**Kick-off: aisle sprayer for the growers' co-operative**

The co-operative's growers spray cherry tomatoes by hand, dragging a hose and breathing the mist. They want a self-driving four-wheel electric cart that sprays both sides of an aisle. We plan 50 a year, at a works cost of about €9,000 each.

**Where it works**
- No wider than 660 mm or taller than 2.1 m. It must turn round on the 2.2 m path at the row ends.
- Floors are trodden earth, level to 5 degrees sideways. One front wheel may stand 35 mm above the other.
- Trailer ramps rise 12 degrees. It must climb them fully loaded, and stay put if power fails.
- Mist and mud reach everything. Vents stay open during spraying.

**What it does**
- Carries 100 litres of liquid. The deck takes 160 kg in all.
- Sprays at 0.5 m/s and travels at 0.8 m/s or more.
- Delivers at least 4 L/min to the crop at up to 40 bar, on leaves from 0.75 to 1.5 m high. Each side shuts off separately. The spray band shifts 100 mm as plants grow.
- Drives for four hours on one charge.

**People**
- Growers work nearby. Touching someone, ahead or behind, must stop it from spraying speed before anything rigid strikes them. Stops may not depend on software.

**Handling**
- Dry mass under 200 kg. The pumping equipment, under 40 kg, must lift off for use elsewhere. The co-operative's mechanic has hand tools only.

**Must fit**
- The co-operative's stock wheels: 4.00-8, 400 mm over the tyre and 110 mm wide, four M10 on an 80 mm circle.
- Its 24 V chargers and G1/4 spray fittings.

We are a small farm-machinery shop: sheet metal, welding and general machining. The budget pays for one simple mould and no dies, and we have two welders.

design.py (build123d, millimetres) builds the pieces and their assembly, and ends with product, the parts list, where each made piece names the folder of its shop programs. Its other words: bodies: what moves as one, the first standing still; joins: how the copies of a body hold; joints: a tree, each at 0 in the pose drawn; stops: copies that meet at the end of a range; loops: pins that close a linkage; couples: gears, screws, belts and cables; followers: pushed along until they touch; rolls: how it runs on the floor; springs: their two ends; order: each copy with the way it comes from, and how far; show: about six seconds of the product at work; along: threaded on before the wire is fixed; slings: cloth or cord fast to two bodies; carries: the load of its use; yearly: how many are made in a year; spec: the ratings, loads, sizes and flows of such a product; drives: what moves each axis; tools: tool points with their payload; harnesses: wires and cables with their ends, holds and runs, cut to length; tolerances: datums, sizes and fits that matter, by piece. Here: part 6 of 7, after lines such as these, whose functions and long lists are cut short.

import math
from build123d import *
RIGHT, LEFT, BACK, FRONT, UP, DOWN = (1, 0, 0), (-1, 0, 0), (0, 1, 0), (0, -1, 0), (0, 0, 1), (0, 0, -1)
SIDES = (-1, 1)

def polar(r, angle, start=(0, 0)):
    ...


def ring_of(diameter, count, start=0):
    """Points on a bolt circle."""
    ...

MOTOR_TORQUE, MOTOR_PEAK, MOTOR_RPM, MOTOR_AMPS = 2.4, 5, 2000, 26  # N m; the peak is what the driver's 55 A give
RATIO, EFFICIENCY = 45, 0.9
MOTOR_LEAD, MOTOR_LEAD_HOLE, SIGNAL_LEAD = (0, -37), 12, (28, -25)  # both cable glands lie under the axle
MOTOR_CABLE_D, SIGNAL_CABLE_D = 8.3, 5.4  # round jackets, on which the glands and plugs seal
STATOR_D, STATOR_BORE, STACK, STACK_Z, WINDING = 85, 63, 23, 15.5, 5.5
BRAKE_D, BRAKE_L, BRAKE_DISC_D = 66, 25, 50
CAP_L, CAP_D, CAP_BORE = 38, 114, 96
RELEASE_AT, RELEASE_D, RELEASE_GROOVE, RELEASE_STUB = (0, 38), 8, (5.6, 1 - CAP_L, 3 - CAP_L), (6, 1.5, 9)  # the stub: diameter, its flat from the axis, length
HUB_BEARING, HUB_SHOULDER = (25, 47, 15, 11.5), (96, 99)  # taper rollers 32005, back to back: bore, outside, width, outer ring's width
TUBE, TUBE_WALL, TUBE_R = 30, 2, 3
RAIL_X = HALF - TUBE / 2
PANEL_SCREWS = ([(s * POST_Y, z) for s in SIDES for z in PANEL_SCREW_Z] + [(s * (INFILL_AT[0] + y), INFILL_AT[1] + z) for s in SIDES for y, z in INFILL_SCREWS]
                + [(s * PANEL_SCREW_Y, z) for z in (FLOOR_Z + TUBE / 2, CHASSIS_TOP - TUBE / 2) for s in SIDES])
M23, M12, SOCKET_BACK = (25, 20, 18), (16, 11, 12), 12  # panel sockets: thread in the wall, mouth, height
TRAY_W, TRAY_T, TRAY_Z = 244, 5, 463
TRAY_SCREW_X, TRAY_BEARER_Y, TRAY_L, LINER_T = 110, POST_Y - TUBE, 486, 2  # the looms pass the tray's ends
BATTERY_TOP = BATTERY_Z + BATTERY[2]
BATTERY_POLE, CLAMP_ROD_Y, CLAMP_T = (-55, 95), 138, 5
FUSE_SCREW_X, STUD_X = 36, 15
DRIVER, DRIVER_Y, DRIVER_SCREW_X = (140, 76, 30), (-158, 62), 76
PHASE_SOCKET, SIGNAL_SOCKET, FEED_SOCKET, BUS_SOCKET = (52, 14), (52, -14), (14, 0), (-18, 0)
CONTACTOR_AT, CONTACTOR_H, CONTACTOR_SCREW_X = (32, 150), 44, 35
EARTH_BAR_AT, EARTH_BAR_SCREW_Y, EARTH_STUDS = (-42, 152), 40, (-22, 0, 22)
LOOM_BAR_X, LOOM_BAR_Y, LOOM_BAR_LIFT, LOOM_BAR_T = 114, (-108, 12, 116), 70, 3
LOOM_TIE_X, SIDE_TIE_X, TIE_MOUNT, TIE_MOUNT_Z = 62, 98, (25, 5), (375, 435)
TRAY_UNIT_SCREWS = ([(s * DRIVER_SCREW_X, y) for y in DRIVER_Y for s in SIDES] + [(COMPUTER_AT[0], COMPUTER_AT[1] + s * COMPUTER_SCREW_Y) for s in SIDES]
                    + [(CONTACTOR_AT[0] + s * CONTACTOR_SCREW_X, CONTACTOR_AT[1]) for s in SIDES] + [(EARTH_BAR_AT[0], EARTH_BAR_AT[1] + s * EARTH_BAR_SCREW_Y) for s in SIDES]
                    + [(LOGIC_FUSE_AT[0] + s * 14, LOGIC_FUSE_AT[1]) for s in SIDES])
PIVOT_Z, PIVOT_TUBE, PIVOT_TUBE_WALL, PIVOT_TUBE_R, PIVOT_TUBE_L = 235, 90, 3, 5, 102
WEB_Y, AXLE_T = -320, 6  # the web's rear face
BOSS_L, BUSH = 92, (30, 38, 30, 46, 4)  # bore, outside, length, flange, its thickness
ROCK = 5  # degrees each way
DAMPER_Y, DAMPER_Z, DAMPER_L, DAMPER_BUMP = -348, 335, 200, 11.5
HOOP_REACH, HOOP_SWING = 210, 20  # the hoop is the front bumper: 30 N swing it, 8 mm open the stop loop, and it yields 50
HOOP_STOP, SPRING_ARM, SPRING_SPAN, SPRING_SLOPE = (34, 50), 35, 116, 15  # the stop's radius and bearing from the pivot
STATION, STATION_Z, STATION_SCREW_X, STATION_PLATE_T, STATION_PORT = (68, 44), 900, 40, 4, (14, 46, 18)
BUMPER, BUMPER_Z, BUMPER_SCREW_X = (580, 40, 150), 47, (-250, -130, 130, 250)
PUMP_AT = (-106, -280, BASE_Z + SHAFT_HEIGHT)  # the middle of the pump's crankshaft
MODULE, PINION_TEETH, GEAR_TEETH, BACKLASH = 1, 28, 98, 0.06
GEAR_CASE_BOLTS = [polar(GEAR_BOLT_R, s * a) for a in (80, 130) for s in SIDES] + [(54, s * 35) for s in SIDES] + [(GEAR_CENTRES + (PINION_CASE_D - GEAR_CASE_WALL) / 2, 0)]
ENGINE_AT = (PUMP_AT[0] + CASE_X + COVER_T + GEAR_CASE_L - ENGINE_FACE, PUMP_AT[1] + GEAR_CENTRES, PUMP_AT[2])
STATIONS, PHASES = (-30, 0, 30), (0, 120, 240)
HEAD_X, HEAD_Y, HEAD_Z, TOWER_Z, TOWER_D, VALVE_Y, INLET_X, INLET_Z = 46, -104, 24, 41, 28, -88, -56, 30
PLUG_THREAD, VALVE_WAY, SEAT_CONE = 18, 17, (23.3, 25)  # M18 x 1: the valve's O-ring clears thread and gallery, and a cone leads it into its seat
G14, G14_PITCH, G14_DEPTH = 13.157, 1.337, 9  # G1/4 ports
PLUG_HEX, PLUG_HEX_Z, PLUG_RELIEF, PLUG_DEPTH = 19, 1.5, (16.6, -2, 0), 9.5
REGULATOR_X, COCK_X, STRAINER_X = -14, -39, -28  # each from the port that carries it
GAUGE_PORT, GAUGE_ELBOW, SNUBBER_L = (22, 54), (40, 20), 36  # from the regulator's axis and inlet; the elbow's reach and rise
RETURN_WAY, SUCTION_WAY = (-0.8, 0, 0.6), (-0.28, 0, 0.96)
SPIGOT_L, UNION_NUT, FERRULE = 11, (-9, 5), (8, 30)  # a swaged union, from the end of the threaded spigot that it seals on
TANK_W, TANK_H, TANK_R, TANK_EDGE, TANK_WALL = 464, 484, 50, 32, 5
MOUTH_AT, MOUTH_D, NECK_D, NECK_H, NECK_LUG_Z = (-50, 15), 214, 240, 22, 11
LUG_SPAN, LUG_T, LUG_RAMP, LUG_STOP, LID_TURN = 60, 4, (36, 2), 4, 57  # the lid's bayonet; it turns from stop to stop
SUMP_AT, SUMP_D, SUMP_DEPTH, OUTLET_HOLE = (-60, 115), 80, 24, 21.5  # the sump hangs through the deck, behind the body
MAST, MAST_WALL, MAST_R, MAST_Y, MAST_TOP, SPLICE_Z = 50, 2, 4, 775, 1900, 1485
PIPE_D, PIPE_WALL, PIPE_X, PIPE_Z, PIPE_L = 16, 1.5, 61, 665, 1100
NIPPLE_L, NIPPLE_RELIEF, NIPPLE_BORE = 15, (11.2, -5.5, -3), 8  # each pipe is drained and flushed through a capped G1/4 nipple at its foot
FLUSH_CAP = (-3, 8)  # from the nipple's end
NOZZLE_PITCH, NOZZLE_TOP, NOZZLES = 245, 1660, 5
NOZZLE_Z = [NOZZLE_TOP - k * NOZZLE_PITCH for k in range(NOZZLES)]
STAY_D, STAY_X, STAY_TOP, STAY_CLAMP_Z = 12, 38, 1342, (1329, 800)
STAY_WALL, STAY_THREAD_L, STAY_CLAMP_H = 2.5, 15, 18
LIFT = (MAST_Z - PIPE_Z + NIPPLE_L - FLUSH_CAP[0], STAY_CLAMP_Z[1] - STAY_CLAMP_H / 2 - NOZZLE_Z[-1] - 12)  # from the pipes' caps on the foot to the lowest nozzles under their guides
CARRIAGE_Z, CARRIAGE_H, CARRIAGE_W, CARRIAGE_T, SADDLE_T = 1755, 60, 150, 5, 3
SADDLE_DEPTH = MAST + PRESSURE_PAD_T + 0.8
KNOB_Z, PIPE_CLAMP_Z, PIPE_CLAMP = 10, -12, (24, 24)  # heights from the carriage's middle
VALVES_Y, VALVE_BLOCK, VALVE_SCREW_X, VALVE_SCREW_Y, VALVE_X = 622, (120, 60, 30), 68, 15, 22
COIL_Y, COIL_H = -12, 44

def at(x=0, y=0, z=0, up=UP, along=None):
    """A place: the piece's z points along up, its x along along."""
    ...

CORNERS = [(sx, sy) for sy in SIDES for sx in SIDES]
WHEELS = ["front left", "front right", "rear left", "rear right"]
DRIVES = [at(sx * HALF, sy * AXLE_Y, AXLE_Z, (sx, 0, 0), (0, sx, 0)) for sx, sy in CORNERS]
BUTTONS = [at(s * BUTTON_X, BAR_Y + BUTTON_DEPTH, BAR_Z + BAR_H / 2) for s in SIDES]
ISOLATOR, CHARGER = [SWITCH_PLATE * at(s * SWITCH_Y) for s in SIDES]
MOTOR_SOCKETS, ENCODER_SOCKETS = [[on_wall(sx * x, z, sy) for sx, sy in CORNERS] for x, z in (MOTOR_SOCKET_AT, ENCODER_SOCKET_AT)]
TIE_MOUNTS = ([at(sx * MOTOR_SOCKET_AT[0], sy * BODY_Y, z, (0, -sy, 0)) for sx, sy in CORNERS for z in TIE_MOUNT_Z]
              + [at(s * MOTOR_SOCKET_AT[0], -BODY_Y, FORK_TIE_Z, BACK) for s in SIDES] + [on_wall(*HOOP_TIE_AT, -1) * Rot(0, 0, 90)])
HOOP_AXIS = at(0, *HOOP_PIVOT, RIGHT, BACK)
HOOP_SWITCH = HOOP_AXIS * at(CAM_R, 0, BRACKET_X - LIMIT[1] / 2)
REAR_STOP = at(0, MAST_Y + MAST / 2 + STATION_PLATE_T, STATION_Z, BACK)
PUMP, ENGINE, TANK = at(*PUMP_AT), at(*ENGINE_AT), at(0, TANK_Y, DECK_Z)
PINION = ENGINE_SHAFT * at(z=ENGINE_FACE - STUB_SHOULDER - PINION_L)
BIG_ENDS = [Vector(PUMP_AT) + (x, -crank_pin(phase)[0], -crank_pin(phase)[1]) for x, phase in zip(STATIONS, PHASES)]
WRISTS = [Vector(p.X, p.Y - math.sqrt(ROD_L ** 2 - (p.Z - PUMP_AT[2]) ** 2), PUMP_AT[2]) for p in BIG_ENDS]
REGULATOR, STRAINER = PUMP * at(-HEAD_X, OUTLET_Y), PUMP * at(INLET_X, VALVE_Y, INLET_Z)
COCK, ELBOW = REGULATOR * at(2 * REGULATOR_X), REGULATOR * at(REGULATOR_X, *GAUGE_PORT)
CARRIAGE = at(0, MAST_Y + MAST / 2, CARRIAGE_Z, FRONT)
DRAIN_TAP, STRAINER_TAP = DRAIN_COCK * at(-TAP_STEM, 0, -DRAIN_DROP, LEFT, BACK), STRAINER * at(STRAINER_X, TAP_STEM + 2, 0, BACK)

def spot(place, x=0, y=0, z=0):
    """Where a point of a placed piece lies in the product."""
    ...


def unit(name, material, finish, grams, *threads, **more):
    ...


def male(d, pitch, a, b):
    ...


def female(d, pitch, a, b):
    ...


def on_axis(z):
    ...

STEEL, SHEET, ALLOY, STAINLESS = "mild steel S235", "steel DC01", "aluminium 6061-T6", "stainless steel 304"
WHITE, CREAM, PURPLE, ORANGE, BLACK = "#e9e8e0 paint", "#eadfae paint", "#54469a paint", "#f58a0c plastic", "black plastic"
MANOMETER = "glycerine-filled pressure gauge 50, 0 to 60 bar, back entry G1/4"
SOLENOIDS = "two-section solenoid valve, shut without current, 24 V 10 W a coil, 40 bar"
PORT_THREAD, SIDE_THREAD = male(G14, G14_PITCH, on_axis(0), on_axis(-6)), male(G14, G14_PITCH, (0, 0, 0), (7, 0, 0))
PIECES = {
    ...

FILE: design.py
    "Valve block": unit(SOLENOIDS, "brass", "brass", 900, female(G14, G14_PITCH, (VALVE_BLOCK[0] / 2, -14, 15), (VALVE_BLOCK[0] / 2 - G14_DEPTH, -14, 15)),
                        male(G14, G14_PITCH, (-VALVE_BLOCK[0] / 2, -14, 15), (-VALVE_BLOCK[0] / 2 - SPIGOT_L, -14, 15)),
                        *[male(G14, G14_PITCH, (s * VALVE_X, 19, VALVE_BLOCK[2]), (s * VALVE_X, 19, VALVE_BLOCK[2] + SPIGOT_L)) for s in SIDES],
                        *[male(10, 1, (s * VALVE_X, COIL_Y, VALVE_BLOCK[2] + COIL_H - 6), (s * VALVE_X, COIL_Y, VALVE_BLOCK[2] + COIL_H)) for s in SIDES]),
    "Valve coil": unit(SOLENOIDS, "copper, potted", BLACK, 130, female(10, 1, on_axis(COIL_H - 6), on_axis(COIL_H))),
    "Air chamber": unit("pulsation air chamber 40 cm3, G1/4, 60 bar", STAINLESS, "stainless steel", 150, PORT_THREAD),
    "Pressure gauge": unit(MANOMETER, STAINLESS, "black paint", 125, PORT_THREAD), "Gauge dial": unit(MANOMETER, "aluminium", "white paint", 4),
    "Gauge pointer": unit(MANOMETER, "aluminium", "black paint", 0.1), "Gauge window": unit(MANOMETER, "PC", "clear", 4),
    "Gauge elbow": unit("long street elbow G1/4, 100 bar", "brass", "brass", 95, male(G14, G14_PITCH, (0, 0, 0), (0, -7, 0)),
                        female(G14, G14_PITCH, (0, *GAUGE_ELBOW), (0, GAUGE_ELBOW[0], GAUGE_ELBOW[1] - G14_DEPTH))),
    "Gauge snubber": unit("gauge snubber G1/4, male and female, 250 bar", "brass", "brass", 80, PORT_THREAD, female(G14, G14_PITCH, on_axis(SNUBBER_L), on_axis(SNUBBER_L - G14_DEPTH))),
    "Flush cap": unit("screw cap G1/4 with captive flat seal, 100 bar", "brass", "nickel", 14, female(G14, G14_PITCH, on_axis(0), on_axis(FLUSH_CAP[1]))),
}
PIECES["Valve plug"]["threads"] = [male(PLUG_THREAD, 1, on_axis(-9), on_axis(PLUG_RELIEF[1]))]
PIECES["Flush nipple"]["threads"] = [male(G14, G14_PITCH, on_axis(-NIPPLE_L), on_axis(NIPPLE_RELIEF[1]))]
PIECES["Pump head"]["threads"] = [female(PLUG_THREAD, 1, (x, VALVE_Y, TOWER_Z), (x, VALVE_Y, TOWER_Z - PLUG_DEPTH)) for x in STATIONS]


# ---------------------------------------------------------------- Bodies, joins and joints

def batch(piece, count=1, k=0):
    """The names of the k-th set of so many copies."""
    return [f"{piece}-{k * count + n + 1}" for n in range(count)]


def set_of(k, *pieces):
    """The k-th copy of each piece."""
    return [f"{piece}-{k + 1}" for piece in pieces]


def joined(how, first, *others):
    return [[other, first, how] for other in others]


def hinge(name, on, point, axis, **more):
    return {"name": name, "type": "hinge", "on": on, "moves": name, "at": list(point), "axis": list(axis), **more}


def slide(name, on, point, axis, **more):
    return {**hinge(name, on, point, axis, **more), "type": "slide"}


def fixed_in_drive(k):
    counts = {"Rotor bearing outer ring": 2, "Hub bearing outer ring": 2, "Tie screw": 6, "Reducer screw": 6, "Brake screw": 3, "Encoder standoff": 2, "Encoder screw": 2, "Cover screw": 4, "Drive bolt": 4, "Drive nut": 4}
    return (set_of(k, "End shield", "Motor flange", "Motor housing", "Motor stator", "Motor windings", "Reducer case", "Bearing housing", "Hub seal", "Brake body", "Encoder board", "Drive cover", "Cover gasket",
                   "Lead bush", "Motor gland", "Encoder gland")
            + [name for piece, count in counts.items() for name in batch(piece, count, k)])


BODIES = {
    "chassis": ["Floor-1"],
    "front axle": [*set_of(0, "Pivot tube", "Pivot boss", "Axle web", "Axle tube", "Axle rib"), *batch("Pivot web", 2), *batch("Axle shelf", 2), *batch("Front wheel plate", 2), *batch("Pivot bush", 2), *batch("Damper lug", 2, 2),
                   *batch("Damper ball", 2, 1), *batch("Damper bolt", 2, 1), *batch("Damper nut", 2, 1), *fixed_in_drive(0), *fixed_in_drive(1)],
    "engine crank": set_of(0, "Engine shaft", "Pinion", "Pinion key", "Pinion washer", "Pinion screw"),
    "hoop": ["Guard hoop-1", *batch("Hoop lever", 2), *batch("Hoop post", 2), *batch("Hoop bush", 2)], "hoop switch": ["Switch plunger-1"],
    "pump crank": [*set_of(0, "Crankshaft", "Pump gear", "Gear key", "Gear circlip"), *batch("Crank bearing inner ring", 2)],
    "regulator knob": ["Regulator knob-1"], "delivery cock": ["Cock lever-1"], "isolator key": ["Isolator key-1"], "start button": ["Start button head-1"], "stop button": ["Stop button head-1"],
    "tank lid": ["Tank lid-1", "Lid seal-1"], "mast knob": ["Mast knob-1"], "rear stop button": ["Rear stop head-1"], "drain cock": ["Drain handle-1"], "suction cock": ["Strainer handle-1"],
    "nozzle carriage": [*set_of(0, "Carriage saddle", "Carriage plate", "Pressure pad", "Weld nut"), *batch("Carriage screw", 4),
                        *[name for k in (0, 1) for name in set_of(k, "Pipe clamp", "Pipe clamp screw", "Pipe bolt", "Nozzle pipe", "Pipe inlet", "Pipe end", "Flush nipple", "Flush cap")],
                        *batch("Nozzle body", 2 * NOZZLES), *batch("Nozzle tip", 2 * NOZZLES)],
}
JOINTS = [
    hinge("front axle", "chassis", (0, WEB_Y - BOSS_L / 2, PIVOT_Z), BACK, range=[-ROCK, ROCK], holds_by="load"),
    hinge("engine crank", "chassis", ENGINE_AT, RIGHT), hinge("pump crank", "chassis", PUMP_AT, RIGHT),
    {**hinge("regulator knob", "chassis", spot(REGULATOR, REGULATOR_X, 0, 145), UP, range=[-720, 360]), "type": "screw", "pitch": 1.5},
    hinge("delivery cock", "chassis", spot(COCK, COCK_X, 0, -10), UP, range=[0, 90]), hinge("isolator key", "chassis", spot(ISOLATOR), RIGHT, range=[0, 180]),
    hinge("hoop", "chassis", spot(HOOP_AXIS), RIGHT, range=[0, HOOP_SWING]), slide("hoop switch", "chassis", spot(HOOP_SWITCH, 24), BACK, range=[0, 5]),
    hinge("drain cock", "chassis", spot(DRAIN_TAP, z=-2), LEFT, range=[0, 90]), hinge("suction cock", "chassis", spot(STRAINER_TAP, z=-2), BACK, range=[0, 90]),
    hinge("tank lid", "chassis", spot(TANK, *MOUTH_AT, TANK_H + NECK_LUG_Z - 3), UP, range=[0, LID_TURN], holds_by=["Lid seal-1", "Tank-1"]),  # at the open end it also lifts off
    slide("nozzle carriage", "chassis", (0, MAST_Y, CARRIAGE_Z), UP, range=list(LIFT), after={"mast knob": 180}, holds_by=["Pressure pad-1", "Upper post-1"]),
    {**hinge("mast knob", "nozzle carriage", spot(CARRIAGE, 0, KNOB_Z, SADDLE_DEPTH + SADDLE_T + 3), FRONT, range=[0, 3240], comes_out=True), "type": "screw", "pitch": 1.25},
    slide("start button", "chassis", spot(BUTTONS[0]), DOWN, range=[0, 3]), slide("stop button", "chassis", spot(BUTTONS[1]), DOWN, range=[0, 5]),
    slide("rear stop button", "chassis", spot(REAR_STOP, z=STATION[1]), FRONT, range=[0, 5]),
]
COUPLES = [{"follows": "pump crank", "drive": "engine crank", "ratio": -PINION_TEETH / GEAR_TEETH, "between": ["Pump gear-1", "Pinion-1"]}]
MOTORS = [{"joint": "engine crank", "by": ["Engine block-1", "Engine shaft-1"], "rated": 5.8, "peak": 6.4, "speed": 21600}]  # started by hand and only stopped by the controller
LOOPS = []

# Steel is MIG-welded, stainless steel TIG-welded. Screws in tapped holes of drives, pivot, pump and mast take thread locker; G1/4 fittings are
# clocked and sealed with thread sealant; the faces from end shield to bearing housing, and from the pump's bearing cover to the engine, meet metal
# to metal on anaerobic flange sealant. The seams of body and sensor bar are closed with polyurethane sealant.
JOINS = [
    *joined("weld", "Floor-1", *batch("Bottom rail", 2)), *joined("glue", "Body roof-1", *batch("Top rail", 2)),
    *joined("weld", "Front bulkhead-1", *batch("Post", 2)), *joined("weld", "Rear bulkhead-1", *batch("Post", 2, 1)),
    *joined("weld", "Pivot pin-1", "Front bulkhead-1", "Pivot plate-2"), *joined("weld", "Rear tie-1", *batch("Rear strut", 2)),
    *joined("weld", "Pivot boss-1", *batch("Pivot web", 2)), *joined("weld", "Pivot tube-1", *batch("Pivot web", 2), "Axle web-1", "Axle rib-1"),
    *joined("weld", "Axle web-1", "Axle rib-1", *batch("Axle shelf", 2), *batch("Front wheel plate", 2), *batch("Damper lug", 2, 2)), *joined("press", "Pivot boss-1", *batch("Pivot bush", 2)),
    *joined("glue", "Front bulkhead-1", *batch("Tie mount", 4), *batch("Tie mount", 11)[8:]), *joined("glue", "Rear bulkhead-1", *batch("Tie mount", 4, 1)),
    *joined("weld", "Switch plate-1", "Side infill-2", "Side infill-4"), *joined("crimp", "Switch plate-1", *batch("Rivet nut", 2, 14)),
    ["Panel seal-1", "Side panel-1", "glue"], *joined("glue", "Switch panel-1", "Panel seal-2", "Switch seal-1"), *joined("press", "Battery-1", "Plus pole cover-1", "Minus pole cover-1"),
    ["Tray liner-1", "Control tray-1", "glue"], ["Window pane-1", "Bar cover-1", "glue"], ["Clip pad-1", "Front clip-1", "glue"], ["Clip pad-2", "Rear clip-1", "glue"],
    *joined("weld", "Axle tube-1", "Axle web-1", "Pivot tube-1", *batch("Front wheel plate", 2)),
    *joined("weld", "Deck sheet-1", *batch("Deck bearer", 7), *batch("Tank stop", 2)), *joined("snap", "Deck sheet-1", *batch("Deck grommet", 2)),
    *joined("press", "Deck sheet-1", *batch("Platform nut", 4), *batch("Valve nut", 2)), *joined("press", "Pump platform-1", *batch("Clip nut", 2)),
    *joined("weld", "Deck bearer-1", "Rail plate-1", *batch("Rope eye", 3), "Left bar bracket-1", "Right bar bracket-1"), *joined("weld", "Deck bearer-7", "Rail plate-2", *batch("Rope eye", 3, 1)),
    *joined("weld", "Deck bearer-1", *batch("Crush tube", 2, 2)), *joined("weld", "Deck bearer-6", *batch("Crush tube", 2, 3), *batch("Crush tube", 2, 4)),
    *joined("weld", "Deck bearer-7", *batch("Crush tube", 2, 5)),
    *joined("press", "Bar back-1", *batch("Bar nut", 4), *batch("Bar end nut", 4)), ["Lead grommet-1", "Bar cover-1", "snap"],
    *joined("press", "Camera bracket-1", *batch("Window nut", 2)), *joined("press", "Bar cover-1", *batch("Stirrup nut", 2)),
    *joined("weld", "Frame tube-1", "Frame tube-2"), *joined("weld", "Engine base-1", *batch("Frame tube", 2)),
    *joined("press", "Crankshaft-1", *batch("Crank bearing inner ring", 2)), *joined("press", "Crankcase-1", *batch("Crank bearing outer ring", 2), *batch("Oil seal", 3)),
    *joined("snap", "Crankshaft-1", "Gear circlip-1"), *joined("press", "Gear case-1", *batch("Dowel", 2)), ["Shaft cap-1", "Pump flange-1", "glue"],
    *joined("snap", "Tank-1", *batch("Tank grommet", 2)), ["Return pipe-1", "Tank grommet-1", "press"], ["Suction pipe-1", "Tank grommet-2", "press"],
    *joined("press", "Return hose-1", "Regulator-1", "Return pipe-1"), ["Suction hose-1", "Suction pipe-1", "press"], ["Drain hose-1", "Drain cock-1", "press"],
    *joined("crimp", "Return hose-1", *batch("Hose clip", 2)), *joined("crimp", "Suction hose-1", "Hose clip-3", "Suction union-1"), *joined("crimp", "Drain hose-1", "Hose clip-4"),
    *joined("crimp", "Delivery hose-1", *batch("Hose union", 2)), *joined("crimp", "Left mast hose-1", "Hose union-3", "Pipe inlet-1"), *joined("crimp", "Right mast hose-1", "Hose union-4", "Pipe inlet-2"),
    ["Hose tie-1", "Return hose-1", "tie"], ["Mast tie-1", "Lower post-1", "tie"], ["Drain tie-1", "Top rail-1", "tie"], ["Frame tie-1", "Frame tube-1", "tie"],
    *joined("weld", "Lower post-1", "Mast foot-1", "Mast gusset-1", "Post sleeve-1", "Splice ear-1", "Station plate-1"), ["Mast gusset-1", "Mast foot-1", "weld"], ["Splice ear-2", "Upper post-1", "weld"],  # the sleeve is plug-welded through holes that are not drawn
    ["Gauge dial-1", "Pressure gauge-1", "glue"], ["Gauge pointer-1", "Pressure gauge-1", "press"], ["Gauge window-1", "Pressure gauge-1", "crimp"],
    ["Post plug-1", "Upper post-1", "press"], ["Weld nut-1", "Carriage saddle-1", "weld"],
]

for k, (wheel, drive) in enumerate(zip(WHEELS, DRIVES)):
    n, carrier = k + 1, "front axle" if k < 2 else "chassis"
    BODIES[f"{wheel} wheel"] = set_of(k, "Hub shaft", "Hub shim", "Hub circlip", "Reducer carrier", "Rim", "Tyre") + batch("Hub bearing inner ring", 2, k) + batch("Wheel bolt", 4, k)
    BODIES[f"{wheel} rotor"] = set_of(k, "Rotor shaft", "Motor rotor", "Reducer sun", "Brake key", "Brake disc", "Magnet holder", "Encoder magnet") + batch("Rotor bearing inner ring", 2, k)
    BODIES[f"{wheel} release"] = set_of(k, "Brake release", "Release O-ring", "Release knob")
    JOINTS += [hinge(f"{wheel} wheel", carrier, spot(drive, z=HUB_SHOULDER[1]), RIGHT), hinge(f"{wheel} rotor", carrier, spot(drive, z=STACK_Z), RIGHT),
               hinge(f"{wheel} release", carrier, spot(drive, *RELEASE_AT, -BRAKE_L / 2), RIGHT, range=[0, 90], holds_by=set_of(k, "Brake release", "Brake body"))]
    COUPLES.append({"follows": f"{wheel} rotor", "drive": f"{wheel} wheel", "ratio": RATIO, "between": set_of(k, "Reducer sun", "Reducer carrier"), "unit": True})
    # 97 N m rated and 202 peak, at up to 0.93 m/s; turning on the spot with a full tank takes 88 to 104 N m at a rear wheel, and 112 to 134 with the whole payload
    MOTORS.append({"joint": f"{wheel} wheel", "by": set_of(k, "Motor stator", "Motor rotor"), "brake": True,
                   "rated": int(MOTOR_TORQUE * RATIO * EFFICIENCY), "peak": int(MOTOR_PEAK * RATIO * EFFICIENCY), "speed": int(6 * MOTOR_RPM / RATIO)})
    JOINS += [*joined("glue", f"Motor housing-{n}", f"Motor stator-{n}"), *joined("glue", f"Rotor shaft-{n}", *set_of(k, "Motor rotor", "Magnet holder")),
              *joined("glue", f"Magnet holder-{n}", f"Encoder magnet-{n}"), *joined("press", f"Brake release-{n}", f"Release knob-{n}"), *joined("press", f"End shield-{n}", f"Lead bush-{n}"),
              *joined("press", f"Rotor shaft-{n}", *batch("Rotor bearing inner ring", 2, k)), *joined("press", f"Hub shaft-{n}", *batch("Hub bearing inner ring", 2, k)),
              *joined("press", f"Bearing housing-{n}", *batch("Hub bearing outer ring", 2, k), f"Hub seal-{n}"), *joined("snap", f"Hub shaft-{n}", f"Hub circlip-{n}"),
              *joined("weld", f"Post-{n}", *set_of(k % 2, "Bottom rail", "Top rail"), *set_of(k // 2, "Tray bearer")), *joined("weld", f"Side infill-{n}", f"Post-{n}", *set_of(k % 2, "Bottom rail")),
              *joined("crimp", f"Post-{n}", *batch("Rivet nut", 2, 6 * (k % 2) + k // 2)), *joined("crimp", f"Side infill-{n}", *batch("Rivet nut", 2, 6 * (k % 2) + k // 2 + 2))]

for k, (side, s) in enumerate(zip(("left", "right"), SIDES)):
    n = k + 1
    BODIES[f"{side} damper"], BODIES[f"{side} damper rod"] = [f"Damper body-{n}"], [f"Damper rod-{n}"]
    JOINTS += [hinge(f"{side} damper", "chassis", (s * RAIL_X, DAMPER_Y, DAMPER_Z + DAMPER_L), BACK), slide(f"{side} damper rod", f"{side} damper", (s * RAIL_X, DAMPER_Y, DAMPER_Z + 70), UP)]
    LOOPS.append({"between": [f"{side} damper rod", "front axle"], "at": [s * RAIL_X, DAMPER_Y, DAMPER_Z], "axis": list(BACK), "type": "ball"})
    JOINS += [*joined("weld", f"Bottom rail-{n}", *batch("Pivot plate", 2)), *joined("weld", f"Top rail-{n}", f"Rear strut-{n}", *batch("Damper lug", 2, k), *batch("Crush tube", 4)[k::2]),
              *joined("weld", f"Rear wheel plate-{n}", f"Post-{n + 2}", f"Rear strut-{n}"), *joined("weld", f"Front wheel plate-{n}", f"Axle shelf-{n}"),
              *joined("weld", f"Side rail-{n}", *batch("Deck bearer", 7)), *joined("tie", f"Side rail-{n}", *batch("Strap", 2)), *joined("glue", f"Frame tube-{n}", f"Grip-{n}"),
              *joined("weld", f"Nozzle pipe-{n}", *set_of(k, "Pipe end", "Flush nipple")), *joined("clamp", f"Nozzle pipe-{n}", *batch("Nozzle body", NOZZLES, k), f"Pipe inlet-{n}"),
              *joined("crimp", f"Bottom rail-{n}", *batch("Rivet nut", 2, 6 * k + 4)), *joined("crimp", f"Top rail-{n}", *batch("Rivet nut", 2, 6 * k + 5)), *joined("crimp", f"Tray bearer-{n}", *batch("Rivet nut", 2, 12 + k)),
              *joined("weld", f"Battery runner-{n}", "Floor-1", *batch("Bottom rail", 2)), *joined("press", f"Battery runner-{n}", f"Runner nut-{n}", *batch("Runner nut", 2, n)),
              *joined("weld", f"{side.title()} bar bracket-1", "Deck bearer-2", "Deck sheet-1", f"Hoop post-{n + 2}", f"Hoop post-{n + 4}"),
              *joined("weld", f"Hoop lever-{n}", "Guard hoop-1", f"Hoop post-{n}"), *joined("press", f"Hoop lever-{n}", f"Hoop bush-{n}")]

for k, (big_end, wrist) in enumerate(zip(BIG_ENDS, WRISTS)):
    n = k + 1
    BODIES[f"rod {n}"], BODIES[f"plunger {n}"] = set_of(k, "Connecting rod", "Rod cap") + batch("Rod screw", 2, k), set_of(k, "Plunger", "Wrist pin")
    JOINTS += [hinge(f"rod {n}", "pump crank", big_end, RIGHT), slide(f"plunger {n}", "chassis", wrist, FRONT)]
    LOOPS.append({"between": [f"rod {n}", f"plunger {n}"], "at": list(wrist), "axis": list(RIGHT)})
    JOINS += joined("press", f"Plunger-{n}", f"Wrist pin-{n}")


# ---------------------------------------------------------------- Order of assembly

def put(names, way=None, travel=None, **more):
    step = {"put": [names] if isinstance(names, str) else names, **more}
    return {**step, "from": list(way), "travel": travel} if way else step


def group(name, *steps):
    return {"group": name, "steps": list(steps)}


def from_both_sides(piece, travel, count=1, first=0):
    return [put(batch(piece, count, first + k), (s, 0, 0), travel) for k, s in enumerate(SIDES)]


def drive_steps(k):
    wheel, s, n = WHEELS[k], CORNERS[k][0], k + 1
    outer, inner = (s, 0, 0), (-s, 0, 0)
    rotor_bearings = [set_of(2 * k + i, "Rotor bearing inner ring", "Rotor bearing outer ring") for i in (0, 1)]
    cups, cones = batch("Hub bearing outer ring", 2, k), batch("Hub bearing inner ring", 2, k)
    return [
        group(f"{wheel} rotor", put(f"Rotor shaft-{n}"), put(f"Motor rotor-{n}", inner, 60), put(rotor_bearings[0], inner, 35), put(rotor_bearings[1], outer, 25),
              put(f"Magnet holder-{n}", inner, 10), put(f"Encoder magnet-{n}", inner, 10)),
        group(f"{wheel} stator", put(f"Motor housing-{n}"), put(set_of(k, "Motor stator", "Motor windings"), inner, 50)),
        # Taper roller bearings part: the cups go in first. A sleeve 30 x 25.5 through the inboard cup backs the outboard cone while the shaft is pressed in;
        # the shaft then stands on its flange and takes the inboard cone, so no roller carries the press.
        group(f"{wheel} hub", put(f"Bearing housing-{n}"), put(cups[0], inner, 25), put(cups[1], outer, 30), put(cones[1], outer, 30), put(f"Hub seal-{n}", outer, 15), put(f"Hub shaft-{n}", outer, 70),
              put(cones[0], inner, 35), put(f"Hub shim-{n}", inner, 25), put(f"Hub circlip-{n}", inner, 25)),
        group(f"{wheel} drive", put(f"End shield-{n}"), put(f"Lead bush-{n}", inner, 15), put(f"Motor flange-{n}", outer, 15), put(f"@{wheel} rotor", outer, 40), put(f"@{wheel} stator", outer, 70),
              put(batch("Tie screw", 6, k), inner, 45), put(set_of(k, "Reducer case", "Reducer sun", "Reducer carrier"), outer, 20), put(f"@{wheel} hub", outer, 25), put(batch("Reducer screw", 6, k), outer, 110),
              put(f"Brake key-{n}", (0, s, 0), 100), put(set_of(k, "Brake body", "Brake disc", "Brake release", "Release O-ring"), inner, 40),
              put(batch("Brake screw", 3, k), inner, 40), put(batch("Encoder standoff", 2, k), inner, 40), put(f"Encoder board-{n}", inner, 20), put(batch("Encoder screw", 2, k), inner, 15),
              put(f"Cover gasket-{n}", inner, 50), put(f"Drive cover-{n}", inner, 50), put(batch("Cover screw", 4, k), inner, 60), put(set_of(k, "Motor gland", "Encoder gland", "Release knob"), inner, 20)),
        put(f"@{wheel} drive", outer, 120), put(batch("Drive bolt", 4, k), outer, 160), put(batch("Drive nut", 4, k), inner, 20),
    ]


def pipe_steps(k):
    n, side = k + 1, ("left", "right")[k]
    nozzles = [put(set_of(k * NOZZLES + i, "Nozzle body", "Nozzle tip"), DOWN, z - PIPE_Z + 30) for i, z in enumerate(NOZZLE_Z)]
    clamps = [put(name, DOWN, z - PIPE_Z + 30) for name, z in zip(batch("Stay clamp", 2, k), STAY_CLAMP_Z)]
    return [group(f"{side} pipe", put(f"Nozzle pipe-{n}"), put(f"Flush nipple-{n}", DOWN, 10), put(f"Pipe end-{n}", UP, 10), put(f"Pipe inlet-{n}", UP, 100), put(f"Pipe clamp-{n}", UP, 50),
                  put(f"Pipe bolt-{n}", (SIDES[k], 0, 0), 20), *nozzles[:2], clamps[0], *nozzles[2:4], clamps[1], nozzles[4], put(f"Flush cap-{n}", DOWN, 20)),
            put(f"@{side} pipe", path=[[0, 0, STAY_TOP - STAY_CLAMP_Z[1] + STAY_CLAMP_H], [SIDES[k] * 150, 0, 0]]), put(batch("Stay screw", 2, k), BACK, 15)]


ENGINE_PARTS = set_of(0, "Engine block", "Engine shaft", "Rocker cover", "Silencer", "Air cleaner", "Fuel tank", "Fan cowl", "Carburettor", "Engine switch", "Oil cap", "Oil drain", "Plug lead",
                      "Governor link", "Breather hose", "Fuel hose")
RODS_FORWARD = {name: [0, PUMP_AT[1] - 18.7 - end.Y, 0] for k, end in enumerate(BIG_ENDS) for name in set_of(k, "Connecting rod", "Plunger", "Wrist pin")}
ORDER = [
    # chassis
    put(batch("Bottom rail", 2)), put(batch("Pivot plate", 2), UP, 60), put(batch("Post", 4), UP, 80), put(batch("Tray bearer", 2), UP, 160), put(batch("Top rail", 2), UP, 20), put(batch("Crush tube", 4), UP, 40),
    put("Front bulkhead-1", FRONT, 200), put("Pivot pin-1", FRONT, 300), put("Rear bulkhead-1", DOWN, 460), put("Floor-1", DOWN, 20), put(batch("Rear strut", 2), DOWN, 400), put("Rear tie-1", DOWN, 150),
    *from_both_sides("Rear wheel plate", 20), put(batch("Damper lug", 4), UP, 90),
    *[step for k, end in enumerate(("front", "rear")) for step in (group(f"{end} runner", put(f"Battery runner-{k + 1}"), put([f"Runner nut-{k + 1}", *batch("Runner nut", 2, k + 1)], DOWN, 40)),
                                                                      put(f"@{end} runner", UP, 460))],
    *[put(batch("Side infill", 4)[k::2], (s, 0, 0), 20) for k, s in enumerate(SIDES)], *from_both_sides("Rivet nut", 20, len(PANEL_SCREWS)), put(batch("Rivet nut", 4, 6), UP, 160),
    put("Switch plate-1", RIGHT, 40), put(batch("Rivet nut", 2, 14), RIGHT, 30),
    # rocking axle
    group("pivot", put("Pivot boss-1"), put("Pivot web-1", BACK, 30), put("Pivot web-2", FRONT, 30)),
    group("axle", put("Pivot tube-1"), put("@pivot", BACK, 110), put("Axle web-1", UP, 20), put("Axle rib-1", UP, 100), *from_both_sides("Axle shelf", 120), put(batch("Damper lug", 2, 2), UP, 100),
          put("Axle tube-1", BACK, 20), *from_both_sides("Front wheel plate", 20), put("Pivot bush-1", BACK, 70), put("Pivot bush-2", FRONT, 110)),
    *[step for k, s in enumerate(SIDES) for step in (
        put([*set_of(k, "Motor socket", "Right motor socket", "Signal socket", "Right signal socket", "Output socket"), f"Signal socket-{3 + k}"], path=[[0, -200 * s, 0], [0, 0, 420]]),
        put(batch("Tie mount", 4, k), path=[[0, -15 * s, 0], [0, 0, 260]]), put(batch("Motor socket nut", 2, k) + batch("Small socket nut", 8)[k::2], (0, s, 0), 40))],
    put(["Hoop socket-1", *batch("Tie mount", 2, 4)], path=[[0, 40, 0], [0, 0, 140]]), put(["Small socket nut-9", "Tie mount-11"], FRONT, 25),
    put("@axle", FRONT, 200), put("Pivot cap-1", FRONT, 90), put("Pivot screw-1", FRONT, 110),
    *[put([*set_of(k, "Damper body", "Damper rod", "Damper ball"), f"Damper ball-{k + 3}"], FRONT, 180) for k in (0, 1)],
    *[put([f"Damper bolt-{k + 1}", f"Damper bolt-{k + 3}"], (s, 0, 0), 70) for k, s in enumerate(SIDES)], *[put([f"Damper nut-{k + 1}", f"Damper nut-{k + 3}"], (-s, 0, 0), 30) for k, s in enumerate(SIDES)],
    # wheel drives
    *[step for k in range(4) for step in drive_steps(k)],
    # battery and controls
    put(["Isolator-1", "Charging socket-1"], LEFT, 350), put(["Isolator nut-1", "Socket nut-1"], RIGHT, 30), put("Socket cap-1", RIGHT, 30),
    put("Isolator key-1", RIGHT, 40, turn={"at": list(spot(ISOLATOR)), "axis": list(RIGHT), "angle": 90}),
    put("Battery stop-2", UP, 120), put(batch("Battery stop screw", 4)[1::2], UP, 440), put(batch("Clamp rod", 2), UP, 440), put("Battery-1", LEFT, 400),
    put("Battery stop-1", LEFT, 240), put(batch("Battery stop screw", 4)[::2], UP, 440),
    put("Battery clamp-1", UP, 220), put(batch("Clamp nut", 2), UP, 220), put("Main fuse-1", UP, 220), put(batch("Fuse screw", 2), UP, 220),
    group("controls", put("Control tray-1"), put("Tray liner-1", DOWN, 15), put(batch("Board standoff", 4), UP, 15), put("Control board-1", UP, 20), put(batch("Board screw", 4), UP, 30),
          put([*batch("Motor driver", 2), *set_of(0, "Computer", "Contactor", "Minus busbar", "Logic fuse")], UP, 40), put(batch("Unit screw", len(TRAY_UNIT_SCREWS)), UP, 70),
          put(batch("Loom standoff", 6), UP, 70), put(batch("Loom bar", 3), UP, 20), put(batch("Loom screw", 6), UP, 20)),
    put("@controls", path=[[0, 0, 5], [-420, 0, 0]]), put(batch("Tray screw", 4), UP, 150), put(["Plus pole cover-1", "Minus pole cover-1"], path=[[0, 0, 25], [-280, 0, 0]]), put("Body roof-1", UP, 40),
    # deck and sensor bar
    group("camera", put("Camera bracket-1"), put(batch("Window nut", 2), BACK, 35), put("Depth camera-1", FRONT, 35), put(batch("Camera screw", 2), BACK, 15)),
    group("bar back", put("Bar back-1"), put(batch("Bar nut", 4), FRONT, 30), put(batch("Bar end nut", 2), RIGHT, 15), put(batch("Bar end nut", 2, 1), LEFT, 15),
          put(["Split gland-2", "Signal gland-1"], BACK, 20), put(["Gland nut-2", "Gland nut-3"], FRONT, 35)),
    group("sensor bar", put("Bar cover-1"), put([*batch("Stirrup nut", 2), "Lead grommet-1"], UP, 15), put("Window pane-1", BACK, 80), put("@camera", BACK, 80), put(batch("Window screw", 2), FRONT, 15),
          *[step for b in ("Start", "Stop") for step in (put([f"{b} button body-1", f"{b} button head-1"], UP, 30), put(f"{b} button nut-1", path=[[0, 0, -20], [0, 60, 0]]),
                                                         put(f"{b} button contacts-1", path=[[0, 0, -8], [0, 60, 0]]))],
          put("Speaker stirrup-1", DOWN, 20), put(batch("Stirrup screw", 2), DOWN, 100), put(["Loudspeaker-1", "Speaker grille-1"], FRONT, 100), *from_both_sides("Thumb screw", 20),
          put("@bar back", BACK, 40), *from_both_sides("Bar end screw", 15, 2)),
    group("hoop", put("Guard hoop-1"), *from_both_sides("Hoop lever", 20), *from_both_sides("Hoop post", 40), *from_both_sides("Hoop bush", 20)),
    group("deck", put(batch("Deck bearer", 7)), put(batch("Crush tube", 12)[4:], UP, 40), put(batch("Side rail", 2), UP, 20), put(batch("Rope eye", 6), DOWN, 20), put("Rail plate-1", FRONT, 20), put("Rail plate-2", BACK, 20),
          put(["Left bar bracket-1", "Right bar bracket-1"], DOWN, 70), *from_both_sides("Hoop post", 110, first=2), *from_both_sides("Hoop post", 110, first=4), put("Deck sheet-1", UP, 70), put(batch("Tank stop", 2), UP, 70),
          put(batch("Platform nut", 4) + batch("Valve nut", 2), DOWN, 60), put(batch("Deck grommet", 2), UP, 70),
          put("End rail-1", FRONT, 30), put(batch("Rail screw", 6), FRONT, 20),
          put("@hoop", (0, *polar(-1, HOOP_STOP[1] - HOOP_SWING / 2)), 160), put(batch("Hoop washer", 2), DOWN, 150), put("Hoop screw-1", RIGHT, 40), put("Hoop screw-2", LEFT, 40),
          *from_both_sides("Hoop nut", 90), put("Hoop spring-1", RIGHT, 40), put("Hoop spring-2", LEFT, 40),
          put(["Hoop switch-1", "Switch plunger-1"], LEFT, 40), put(batch("Switch screw", 2), LEFT, 40), put(batch("Switch nut", 2), RIGHT, 90)),
    put("@deck", UP, 250), put(batch("Deck bolt", 4), UP, 140), put(batch("Deck nut", 2), path=[[0, 0, -30], [0, -220, 0]]), put(batch("Deck nut", 2, 1), DOWN, 30),
    put("@sensor bar", path=[[0, -20, 0], [0, 0, 30], [0, -140, 0]]), put(batch("Bar bolt", 4), BACK, 25), put("Split gland-1", FRONT, 30), put("Gland nut-1", path=[[0, 60, 0], [-300, 0, 0]]),
    # mast
    group("upper post", put("Upper post-1"), put("Splice ear-2", BACK, 15), put("Post plug-1", UP, 30)),
    group("saddle", put("Carriage saddle-1"), put("Weld nut-1", FRONT, 15), put("Pressure pad-1", BACK, 70)),
    group("mast", put("Mast foot-1"), put("Lower post-1", UP, 20), put("Mast gusset-1", FRONT, 100), put("Post sleeve-1", UP, 140), put(["Splice ear-1", "Station plate-1"], BACK, 30), put("@upper post", UP, 140),
          put("Splice plate-1", BACK, 30), put(batch("Splice bolt", 4), BACK, 30), *from_both_sides("Stay", 100), put(batch("Stay foot screw", 2), DOWN, 30)),
    put("@mast", UP, 80), put(batch("Mast bolt", 4), UP, 110), put(batch("Mast nut", 4), DOWN, 40), *pipe_steps(0), *pipe_steps(1),
    put("@saddle", FRONT, 70), put("Carriage plate-1", BACK, 30), put(batch("Carriage screw", 4), FRONT, 80), put("Mast knob-1", FRONT, 30), put(batch("Pipe clamp screw", 2), BACK, 40),
    group("rear guard", put("Rear rail-1"), put("Rear bumper-1", BACK, 20), put(batch("Bumper screw", 4), FRONT, 25)), put("@rear guard", BACK, 30), put(batch("Rail screw", 6, 1), BACK, BUMPER[2] + 20),
    put(["Rear stop box-1", "Rear stop head-1"], BACK, 130), put(batch("Station screw", 2), BACK, 130),
    group("valves", put(["Valve block-1", *batch("Valve coil", 2)]), put("Air chamber-1", RIGHT, 30)), put("@valves", UP, 80), put(batch("Valve screw", 2), UP, 90),
    # tank
    group("outlet", put("Tank outlet-1"), put("Outlet seal-1", DOWN, 35)),
    group("tank", put("Tank-1"), put(batch("Tank grommet", 2), UP, 40), put("@outlet", path=[[0, 0, 100], [MOUTH_AT[0] - SUMP_AT[0], MOUTH_AT[1] - SUMP_AT[1], 0], [0, 0, TANK_H]]),
          put("Outlet nut-1", DOWN, 30), put(["Return pipe-1", "Suction pipe-1"], UP, 520),
          put(["Tank lid-1", "Lid seal-1"], UP, 70, turn={"at": list(spot(TANK, *MOUTH_AT)), "axis": list(UP), "angle": 45})),
    put("@tank", UP, 140), put(["Drain cock-1", "Drain handle-1"], DOWN, 40), put(batch("Strap", 2), in_place="tied"), put(batch("Strap ratchet", 2), LEFT, 80),
    # pump
    *[group(f"piston {k + 1}", put(f"Plunger-{k + 1}"), put(f"Connecting rod-{k + 1}", BACK, 25), put(f"Wrist pin-{k + 1}", RIGHT, 25)) for k in range(3)],
    group("head", put("Pump head-1"), put(batch("Packing", 3), BACK, 15), put(batch("Check valve", 3) + batch("Valve O-ring", 3), UP, 40), put(batch("Sealing ring", 3), UP, 10), put(batch("Valve plug", 3), UP, 30),
          put(["Strainer-1", "Strainer bowl-1", "Strainer handle-1"], LEFT, 20)),
    group("manifold", put("Delivery manifold-1"), put("Port plug-1", RIGHT, 15), put(["Regulator-1", "Regulator knob-1"], LEFT, 30), put(["Delivery cock-1", "Cock lever-1"], LEFT, 40),
          put("Gauge elbow-1", BACK, 20), put("Gauge snubber-1", UP, 150), put(set_of(0, "Pressure gauge", "Gauge dial", "Gauge pointer", "Gauge window"), UP, 110),
          put(batch("Check valve", 3, 1) + batch("Valve O-ring", 3, 1), BACK, 25), put(batch("Manifold O-ring", 3), BACK, 15)),
    group("pump", put("Crankcase-1"), *[put(f"@piston {k + 1}", BACK, 140) for k in range(3)], put("Crankshaft-1", RIGHT, 120, aside=RODS_FORWARD),
          *[put(f"Rod cap-{k + 1}", path=[list((BIG_ENDS[k] - WRISTS[k]).normalized() * 4), [0, 50, 0]]) for k in range(3)], *[put(batch("Rod screw", 2, k), (BIG_ENDS[k] - WRISTS[k]).normalized(), 30) for k in range(3)],
          *[put(set_of(k, "Crank bearing inner ring", "Crank bearing outer ring"), (s, 0, 0), 45) for k, s in enumerate(SIDES)],
          put("Bearing cover-1", LEFT, 15), put("Pump flange-1", RIGHT, 40), *from_both_sides("Side screw", 45, 4), put("Gear key-1", path=[[0, -8, 0], [30, 0, 0]]), put("Pump gear-1", RIGHT, 30), put("Gear circlip-1", RIGHT, 15),
          put("Case gasket-1", BACK, 80), put("Case lid-1", BACK, 80), put([*batch("Lid screw", 4), "Port plug-2", "Breather-1"], BACK, 90), put("Shaft cap-1", LEFT, 130),
          put(batch("Oil seal", 3), FRONT, 50), put(batch("Packing gland", 3), FRONT, 45), put("@head", FRONT, 40), put("@manifold", FRONT, 20), put(batch("Head bolt", 4), FRONT, 100)),
    group("engine", put(ENGINE_PARTS), put("Pinion key-1", Vector(spot(PINION, 1)) - spot(PINION), 20), put("Gear case-1", LEFT, 60), put(batch("Engine flange screw", 4), LEFT, 70),
          put("Pinion-1", LEFT, 60), put("Pinion washer-1", LEFT, 15), put("Pinion screw-1", LEFT, 25),
          put(batch("Dowel", 2), LEFT, 40), put("@pump", LEFT, 60), put(batch("Gear case bolt", len(GEAR_CASE_BOLTS)), LEFT, 40)),
    group("pump set", put("Frame tube-1"), put("Frame tube-2", RIGHT, 20), put("Engine base-1", UP, 240), put(batch("Grip", 2), in_place="wound"), put(batch("Rubber foot", 4), DOWN, 20),
          put(batch("Foot screw", 4) + batch("Frame bolt", 4), DOWN, 50), put(batch("Foot nut", 4) + batch("Frame nut", 4), UP, 20),
          put("@engine", UP, 230), put(batch("Engine bolt", 4), DOWN, 70), put(batch("Engine nut", 2), UP, 12)),
    group("platform", put("Pump platform-1"), put(batch("Clip nut", 2), DOWN, 40)),
    put("@platform", UP, 80), put(batch("Platform bolt", 4), UP, 70), put("@pump set", UP, 520),
    *[group(f"{end.lower()} clip", put(f"{end} clip-1"), put(f"Clip pad-{k + 1}", DOWN, 45)) for k, end in enumerate(("Front", "Rear"))],
    *[put(name, path=[[0, 0, 45], [0, -220, 0]]) for name in ("@front clip", "Lock washer-1", "Clip screw-1")], *[put(name, UP, 300) for name in ("@rear clip", "Lock washer-2", "Clip knob-1")],
    # hoses, wheels and panels
    put("Hose union-1", BACK, 25), put("Hose union-2", LEFT, 25), put(batch("Hose union", 2, 1), UP, 60), put("Suction union-1", SUCTION_WAY, 25),  # they come swaged on their hoses
    *[put(f"{hose} hose-1", in_place="threaded") for hose in ("Delivery", "Suction", "Return", "Drain", "Left mast", "Right mast")],
    put(batch("Hose clip", 4), in_place="threaded"), put(["Hose tie-1", "Mast tie-1", "Drain tie-1", "Frame tie-1"], in_place="tied"),
    *[step for k, (s, _) in enumerate(CORNERS) for step in (put(set_of(k, "Rim", "Tyre"), (s, 0, 0), 130), put(batch("Wheel bolt", 4, k), (s, 0, 0), 40))],
    group("left panel", put("Side panel-1"), put("Panel seal-1", RIGHT, 15)), put("@left panel", LEFT, 160),
    group("right panel", put("Switch panel-1"), put(["Panel seal-2", "Switch seal-1"], LEFT, 15)), put("@right panel", RIGHT, 160),
    *from_both_sides("Panel screw", 160, len(PANEL_SCREWS)), put(batch("Panel screw", 2, len(PANEL_SCREWS)), RIGHT, 160),
]


# ---------------------------------------------------------------- Wiring
# Rails   BAT    battery 25.6 V 50 Ah, through the 40 A fuse and the isolator, 10 mm2; the key turns it to the robot or to the charging socket,
#                and with the key out both are dead
#         DRIVE  BAT behind the contactor, 6 mm2; each driver is set to draw 15 A at most, which gives rated torque up to 0.25 m/s,
#                and to ramps of 0.5 m/s2; backward the robot keeps to 0.3 m/s, from which it stops within the bumper's overtravel
#         VIN    BAT behind the 7.5 A fuse, 4 A to the control board, which makes 5 V 1 A
#         LOGIC  VIN behind a 2 A fuse, 1 A to the computer and the drivers' logic, so that the encoders count on through a stop
#         RUN    VIN behind a 2 A fuse, both stop buttons, the rear bumper and the hoop's switch, 1.2 A: each of the four drops the drivers'
#                torque enable, the contactor, the brake relay, the spray valves and the ignition, with no software in between
#         BRAKE  VIN behind both poles of relay K2, whose coil is on RUN, and a 1.5 A fuse for each driver, 0.92 A: the brake coils' only supply
#         To creep off an obstacle at 0.1 m/s, K3 bridges the rear bumper or K4 the hoop, for 2 s at most; nothing bridges the stop buttons.
# Loads   wheel motor, brake and encoder   a channel of the front or rear driver   that wheel's loom, motor lead and encoder lead
#         drivers                          RS-485, LOGIC, RUN, BRAKE at J5 and J6  bus leads
#         computer                         RS-485 and LOGIC at J7                  computer lead
#         stop and start buttons, speaker  J2                                      sensor bar loom and lead
#         rear stop button and bumper      J10                                     rear stop loom and lead, bumper lead
#         hoop switch                      J11                                     hoop loom and lead
#         contactor coil, valve coils      Q1 at J3, Q2 and Q3 at J4               coil lead, valve loom and lead
#         engine magneto                   relay K1 at J8                          ignition loom and lead
#         depth camera                     the computer's USB port, 5 V 0.7 A      camera cable
# The left drives have 4-pole and 8-pole plugs, the right ones 6-pole and 12-pole; on the control board only J5 and J6, which may be swapped, are alike.
# A loom lies inside the body and ends at a sealed socket in its wall; a lead belongs to the unit outside and plugs in there.
# The encoder cables' screens run through the plugs' shells and are earthed at the drivers.

def end(on, by, point, out, **more):
    return {"on": on, "by": by, "at": list(point), "out": list(out), **more}


def ring_end(on, point, out, axis=UP, **more):
    return end(on, "ring M6", point, out, row=list(axis), **more)


def header(ref, **more):
    return {"board": "Control board-1", "ref": ref, **more}


def hold(point, along, **more):
    return {"at": list(point), "along": list(along), **more}


def on_bar(k, x, d, along, **more):
    """A tie round a bundle of that diameter and a loom bar."""
    return hold((x, LOOM_BAR_Y[k], TRAY_Z + LOOM_BAR_LIFT + LOOM_BAR_T + d / 2), along, tie=f"Loom bar-{k + 1}", **more)


def harness(name, after, ends, runs, wires=(), cables=(), **holds):
    return {"name": name, "after": after, "ends": ends, "holds": holds, "runs": runs, "wires": list(wires), "cables": list(cables)}


def pin_to_pin(cores, first, second, size):
    """Single wires for cores (net, colour, amps), in the order of the pins."""
    return [[net, f"{first}.{pin}", f"{second}.{pin}", f"{size} {colour}", amps] for pin, (net, colour, amps) in enumerate(cores, 1)]


def cable(kind, d, cores, first, second):
    return [{"kind": kind, "d": d, "from": first, "to": second, "cores": [[net, str(pin), str(pin), colour, amps] for pin, (net, colour, amps) in enumerate(cores, 1)]}]


def sleeved(*via, cover="sleeve"):
    return {"via": list(via), "cover": cover}


def heading(place, *way):
    return list(Vector(spot(place, *way)) - spot(place))


def plug(name, place, by, **more):
    """A round plug in a panel socket."""
    return end(name, by, spot(place, z=(M23 if by.startswith("M23") else M12)[2]), heading(place, *UP), keyed="every other socket in its reach has another number of poles", **more)


def cups(name, place, count, circle=7):
    """The solder cups on a panel socket's back; they are wired on the bench."""
    pins = {str(pin): list(spot(place, x, y, -SOCKET_BACK)) for pin, (x, y) in enumerate(ring_of(circle, count, 90), 1)}
    return end(name, "solder", spot(place, z=-SOCKET_BACK), heading(place, *DOWN), pins=pins)


def in_gland(name, place, after=None):
    return hold(spot(place, z=GLAND_GRIP), heading(place, *UP), by=name, after=after or name)


def drive_sockets(k):
    """A drive's motor socket and signal socket, each with its plug."""
    n = k // 2 + 1
    return [(f"Right motor socket-{n}", "M23 6"), (f"Right signal socket-{n}", "M12 12")] if k % 2 else [(f"Motor socket-{n}", "M23 4"), (f"Signal socket-{n}", "M12 8")]


def drive_leads(k):
    (sx, sy), drive, n = CORNERS[k], DRIVES[k], k + 1
    inboard, after, bolted = (-sx, 0, 0), f"Encoder screw-{2 * n}", f"Drive nut-{4 * n}"
    (motor_socket, motor_plug), (signal_socket, signal_plug) = drive_sockets(k)
    coils = drive * at(*MOTOR_LEAD, STACK_Z - WINDING)
    strips = [{"by": "strip", "at": list(spot(drive, *lead, -CAP_L)), "along": list(inboard), "body": "front axle" if sy < 0 else "chassis"} for lead in (MOTOR_LEAD, SIGNAL_LEAD)]
    power = {"motor": end(f"Motor windings-{n}", "lead", spot(coils), inboard, pins={str(pin): list(spot(coils, x, y)) for pin, (x, y) in enumerate(ring_of(3.8, 3, 90), 1)}),
             "strip": strips[0], "plug": plug(motor_socket, MOTOR_SOCKETS[k], motor_plug, after=bolted, fitted_in_place=True)}
    brake = end(f"Brake body-{n}", "lead", spot(drive * Rot(0, 0, 50), -BRAKE_D / 2, 0, -10), heading(drive * Rot(0, 0, 50), *LEFT), row=list(inboard), pitch=1.2)
    signal = {"board": {"board": f"Encoder board-{n}", "ref": "J1", "fitted_in_place": True}, "plug": plug(signal_socket, ENCODER_SOCKETS[k], signal_plug, after=bolted), "strip": strips[1]}
    return [harness(f"Motor lead {WHEELS[k]}", after, power,
                    [["motor", 48, "strip"], ["strip", 17, "gland", 235, [sx * 62, sy * 412, 158], [sx * 74, sy * 456, 196], [sx * 85, sy * 415, 232], "plug"]],
                    pin_to_pin(phases(n), "motor", "strip", "4 mm2 PTFE"), cable("3x4 PTFE cable red", MOTOR_CABLE_D, phases(n), "strip", "plug"),
                    gland=in_gland(f"Motor gland-{n}", drive * at(*MOTOR_LEAD, -CAP_L, DOWN))),
            harness(f"Encoder lead {WHEELS[k]}", after, signal,
                    [["board", 50, list(spot(drive, 36, -18, -13)), "strip"], ["strip", 17, "gland", 295, [sx * 54, sy * 432, 182], [sx * 54, sy * 472, 218], [sx * 57, sy * 425, 254], "plug"]],
                    pin_to_pin(ENCODER_CORES, "board", "strip", "AWG26"), cable(*SCREENED, ENCODER_CORES, "strip", "plug"), gland=in_gland(f"Encoder gland-{n}", drive * at(*SIGNAL_LEAD, -CAP_L, DOWN))),
            harness(f"Brake leads {WHEELS[k]}", after, {"brake": brake, "board": {"board": f"Encoder board-{n}", "ref": "J2"}},
                    [["brake", 41, list(spot(drive, -35, -22, -9)), "board"]], pin_to_pin(ENCODER_CORES[-2:], "brake", "board", "AWG26"))]


def phases(n):
    return [(f"{phase}{n}", colour, MOTOR_AMPS) for phase, colour in zip("UVW", ("red", "white", "black"))]


def wheel_loom(k):
    (sx, sy), n = CORNERS[k], k + 1
    driver, driver_y, top = f"Motor driver-{k // 2 + 1}", DRIVER_Y[k // 2], TRAY_Z + DRIVER[2]
    own_side = {"row": list(RIGHT), "after": "Tray screw-4", "keyed": "from the tie at its fork each loom reaches only its own side"}
    (motor_socket, _), (signal_socket, _) = drive_sockets(k)
    ends = {"motor": cups(motor_socket, MOTOR_SOCKETS[k], 3), "encoder": cups(signal_socket, ENCODER_SOCKETS[k], 8),
            "phase": end(driver, "MR60", (sx * PHASE_SOCKET[0], driver_y + PHASE_SOCKET[1], top), UP, **own_side),
            "signal": end(driver, "Micro-Fit 2x4", (sx * SIGNAL_SOCKET[0], driver_y + SIGNAL_SOCKET[1], top), UP, **own_side)}
    low, high = [hold(spot(TIE_MOUNTS[2 * k + i], z=TIE_MOUNT[1] + LOOM_D / 2), UP, tie=name) for i, name in enumerate(batch("Tie mount", 2, k))]
    if sy < 0:
        fork, rise, lengths = hold(spot(TIE_MOUNTS[8 + k], z=TIE_MOUNT[1] + LOOM_D / 2), UP, tie=f"Tie mount-{9 + k}"), [56], (175, 160)
    else:
        fork, rise, lengths = on_bar(2, sx * LOOM_TIE_X, LOOM_D, FRONT, after="Tray screw-4"), [220, [sx * 82, 225, 522]], (70, 100)
    runs = [["motor", 180, [sx * 88, sy * 240, 275], "low"], ["encoder", 170, [sx * 64, sy * 232, 296], "low"], ["low", 61, "high"], sleeved("high", *rise, "fork", cover="ties"),
            ["fork", lengths[0], [sx * 58, driver_y + PHASE_SOCKET[1] + sy * 18, top + 44], "phase"], ["fork", lengths[1], [sx * 66, driver_y + SIGNAL_SOCKET[1] + sy * 24, top + 44], "signal"]]
    return harness(f"Loom {WHEELS[k]}", f"Motor socket nut-{n}", ends, runs, pin_to_pin(phases(n), "motor", "phase", "AWG12 silicone"), cable(*SCREENED, ENCODER_CORES, "encoder", "signal"), low=low, high=high, fork=fork)


def socket_loom(name, ref, socket, place, cores, *way, size="AWG22", **holds):
    """From a header of the control board to a socket in the body's wall."""
    ends = {"board": header(ref), "socket": cups(socket, place, len(cores))}
    return harness(name, "Tray screw-4", ends, [sleeved("board", *way, "socket")], pin_to_pin(cores, "board", "socket", size), **holds)


def battery_lead(name, net, after, first, second, *way):
    return harness(name, after, {"a": first, "b": second}, [["a", *way, "b"]], [[net, "a.1", "b.1", f"10 mm2 silicone {'black' if net == 'GND' else 'red'}", 40]])


def on_stud(name, place, x, y, depth, out):
    """A lug behind the switch plate."""
    return ring_end(name, spot(place, x, y, -depth), out, LEFT)


def driver_leads(k):
    driver, y, top, side, s = f"Motor driver-{k + 1}", DRIVER_Y[k], TRAY_Z + DRIVER[2], ("front", "rear")[k], SIDES[k]
    ends = {"plus": ring_end("Contactor-1", (CONTACTOR_AT[0] + STUD_X, CONTACTOR_AT[1], TRAY_Z + CONTACTOR_H + 2 * k), ((-0.5, -0.87, 0), BACK)[k]),
            "minus": ring_end("Minus busbar-1", (EARTH_BAR_AT[0], EARTH_BAR_AT[1] + EARTH_STUDS[k], TRAY_Z + 16), RIGHT),
            "plug": end(driver, "XT90", (FEED_SOCKET[0], y, top), UP, row=list(BACK))}
    if k:
        runs, ties = [["plus", 140, [40, 195, 528], [26, 160, 545], "meet"], ["minus", 110, [-4, 156, 505], [6, 144, 536], "meet"], ["meet", 69, "plug"]], {"meet": on_bar(2, FEED_SOCKET[0], 11, FRONT)}
    else:
        runs = [["plus", 145, [40, 80, 520], "meet"], ["minus", 160, [-4, 118, 502], [-4, 70, 524], "meet"], ["meet", 122, "tie", 64, "plug"]]
        ties = {"meet": on_bar(1, FEED_SOCKET[0], 11, FRONT), "tie": on_bar(0, FEED_SOCKET[0], 11, FRONT)}
    bus = pin_to_pin([("BUS_A", "white", 0.1), ("BUS_B", "blue", 0.1), ("GND", "black", 1.1), ("LOGIC", "red", 0.2), ("RUN", "yellow", 0.02), (f"BRAKE_{side.upper()}", "brown", 0.92)],
                     "board", "driver", "AWG22")
    return [harness(f"Feed {side}", "Loom screw-6", ends, runs, [["DRIVE", "plus.1", "plug.1", "6 mm2 silicone red", 15], ["GND", "minus.1", "plug.2", "6 mm2 silicone black", 15]], **ties),
            harness(f"Bus {side}", "Unit screw-1", {"board": header(f"J{5 + k}", keyed="both carry the same lines"), "driver": end(driver, "JST XH 6", (BUS_SOCKET[0], y, top), UP, row=list(BACK))},
                    [sleeved("board", 105, [BUS_SOCKET[0] - 3, y - s * 34, top + 26], "driver", cover="twisted")], bus)]

GLAND_GRIP, RISER_Y, LOOM_D, SCREENED = 17, TRAY_BEARER_Y + TUBE / 2 + 6, 11.6, ("8x0.14 screened robot cable", SIGNAL_CABLE_D)
ENCODER_CORES = [("+5V", "red", 0.05), ("GND", "blue", 0.05), ("ENC_A", "green", 0.01), ("ENC_B", "yellow", 0.01), ("ENC_I", "grey", 0.01), ("ENC_PWM", "pink", 0.01), ("BRAKE_A", "white", 0.46), ("BRAKE_B", "brown", 0.46)]
BAR_CORES = [("LOOP", "red", 1.2), ("GND", "blue", 0.01), ("LOOP_A", "brown", 1.2), ("START", "green", 0.01), ("STOP", "yellow", 0.01), ("LOOP_B", "pink", 0.01), ("SPK_P", "white", 0.4), ("SPK_N", "grey", 0.4)]
BAR_TERMINALS = ("stop.1", "start.2", "stop.2", "start.1", "stop.3", "stop.4", "speaker.1", "speaker.2")
STOP_CORES = [("LOOP_A", "brown", 1.2), ("GND", "blue", 0.01), ("LOOP_C", "grey", 1.2), ("LOOP_B", "white", 0.01), ("LOOP_D", "black", 1.2)]
HOOP_CORES = [("LOOP_D", "brown", 1.2), ("GND", "blue", 0.01), ("RUN", "black", 1.2)]
VALVE_CORES = [("RUN", "red", 0.45), ("LEFT", "blue", 0.45), ("RUN", "red", 0.45), ("RIGHT", "green", 0.45)]
IGNITION_CORES = [("KILL", "black", 0.5), ("ENGINE", "brown", 0.5)]
STATION_PLUGS = [end("Rear stop box-1", by, spot(REAR_STOP, s * STATION_PORT[0], *STATION_PORT[1:]), DOWN) for s, by in zip(SIDES, ("M12 4", "M12 8"))]
FUSE_Z, BUSBAR_Z = BATTERY_TOP + CLAMP_T + 14, TRAY_Z + 16
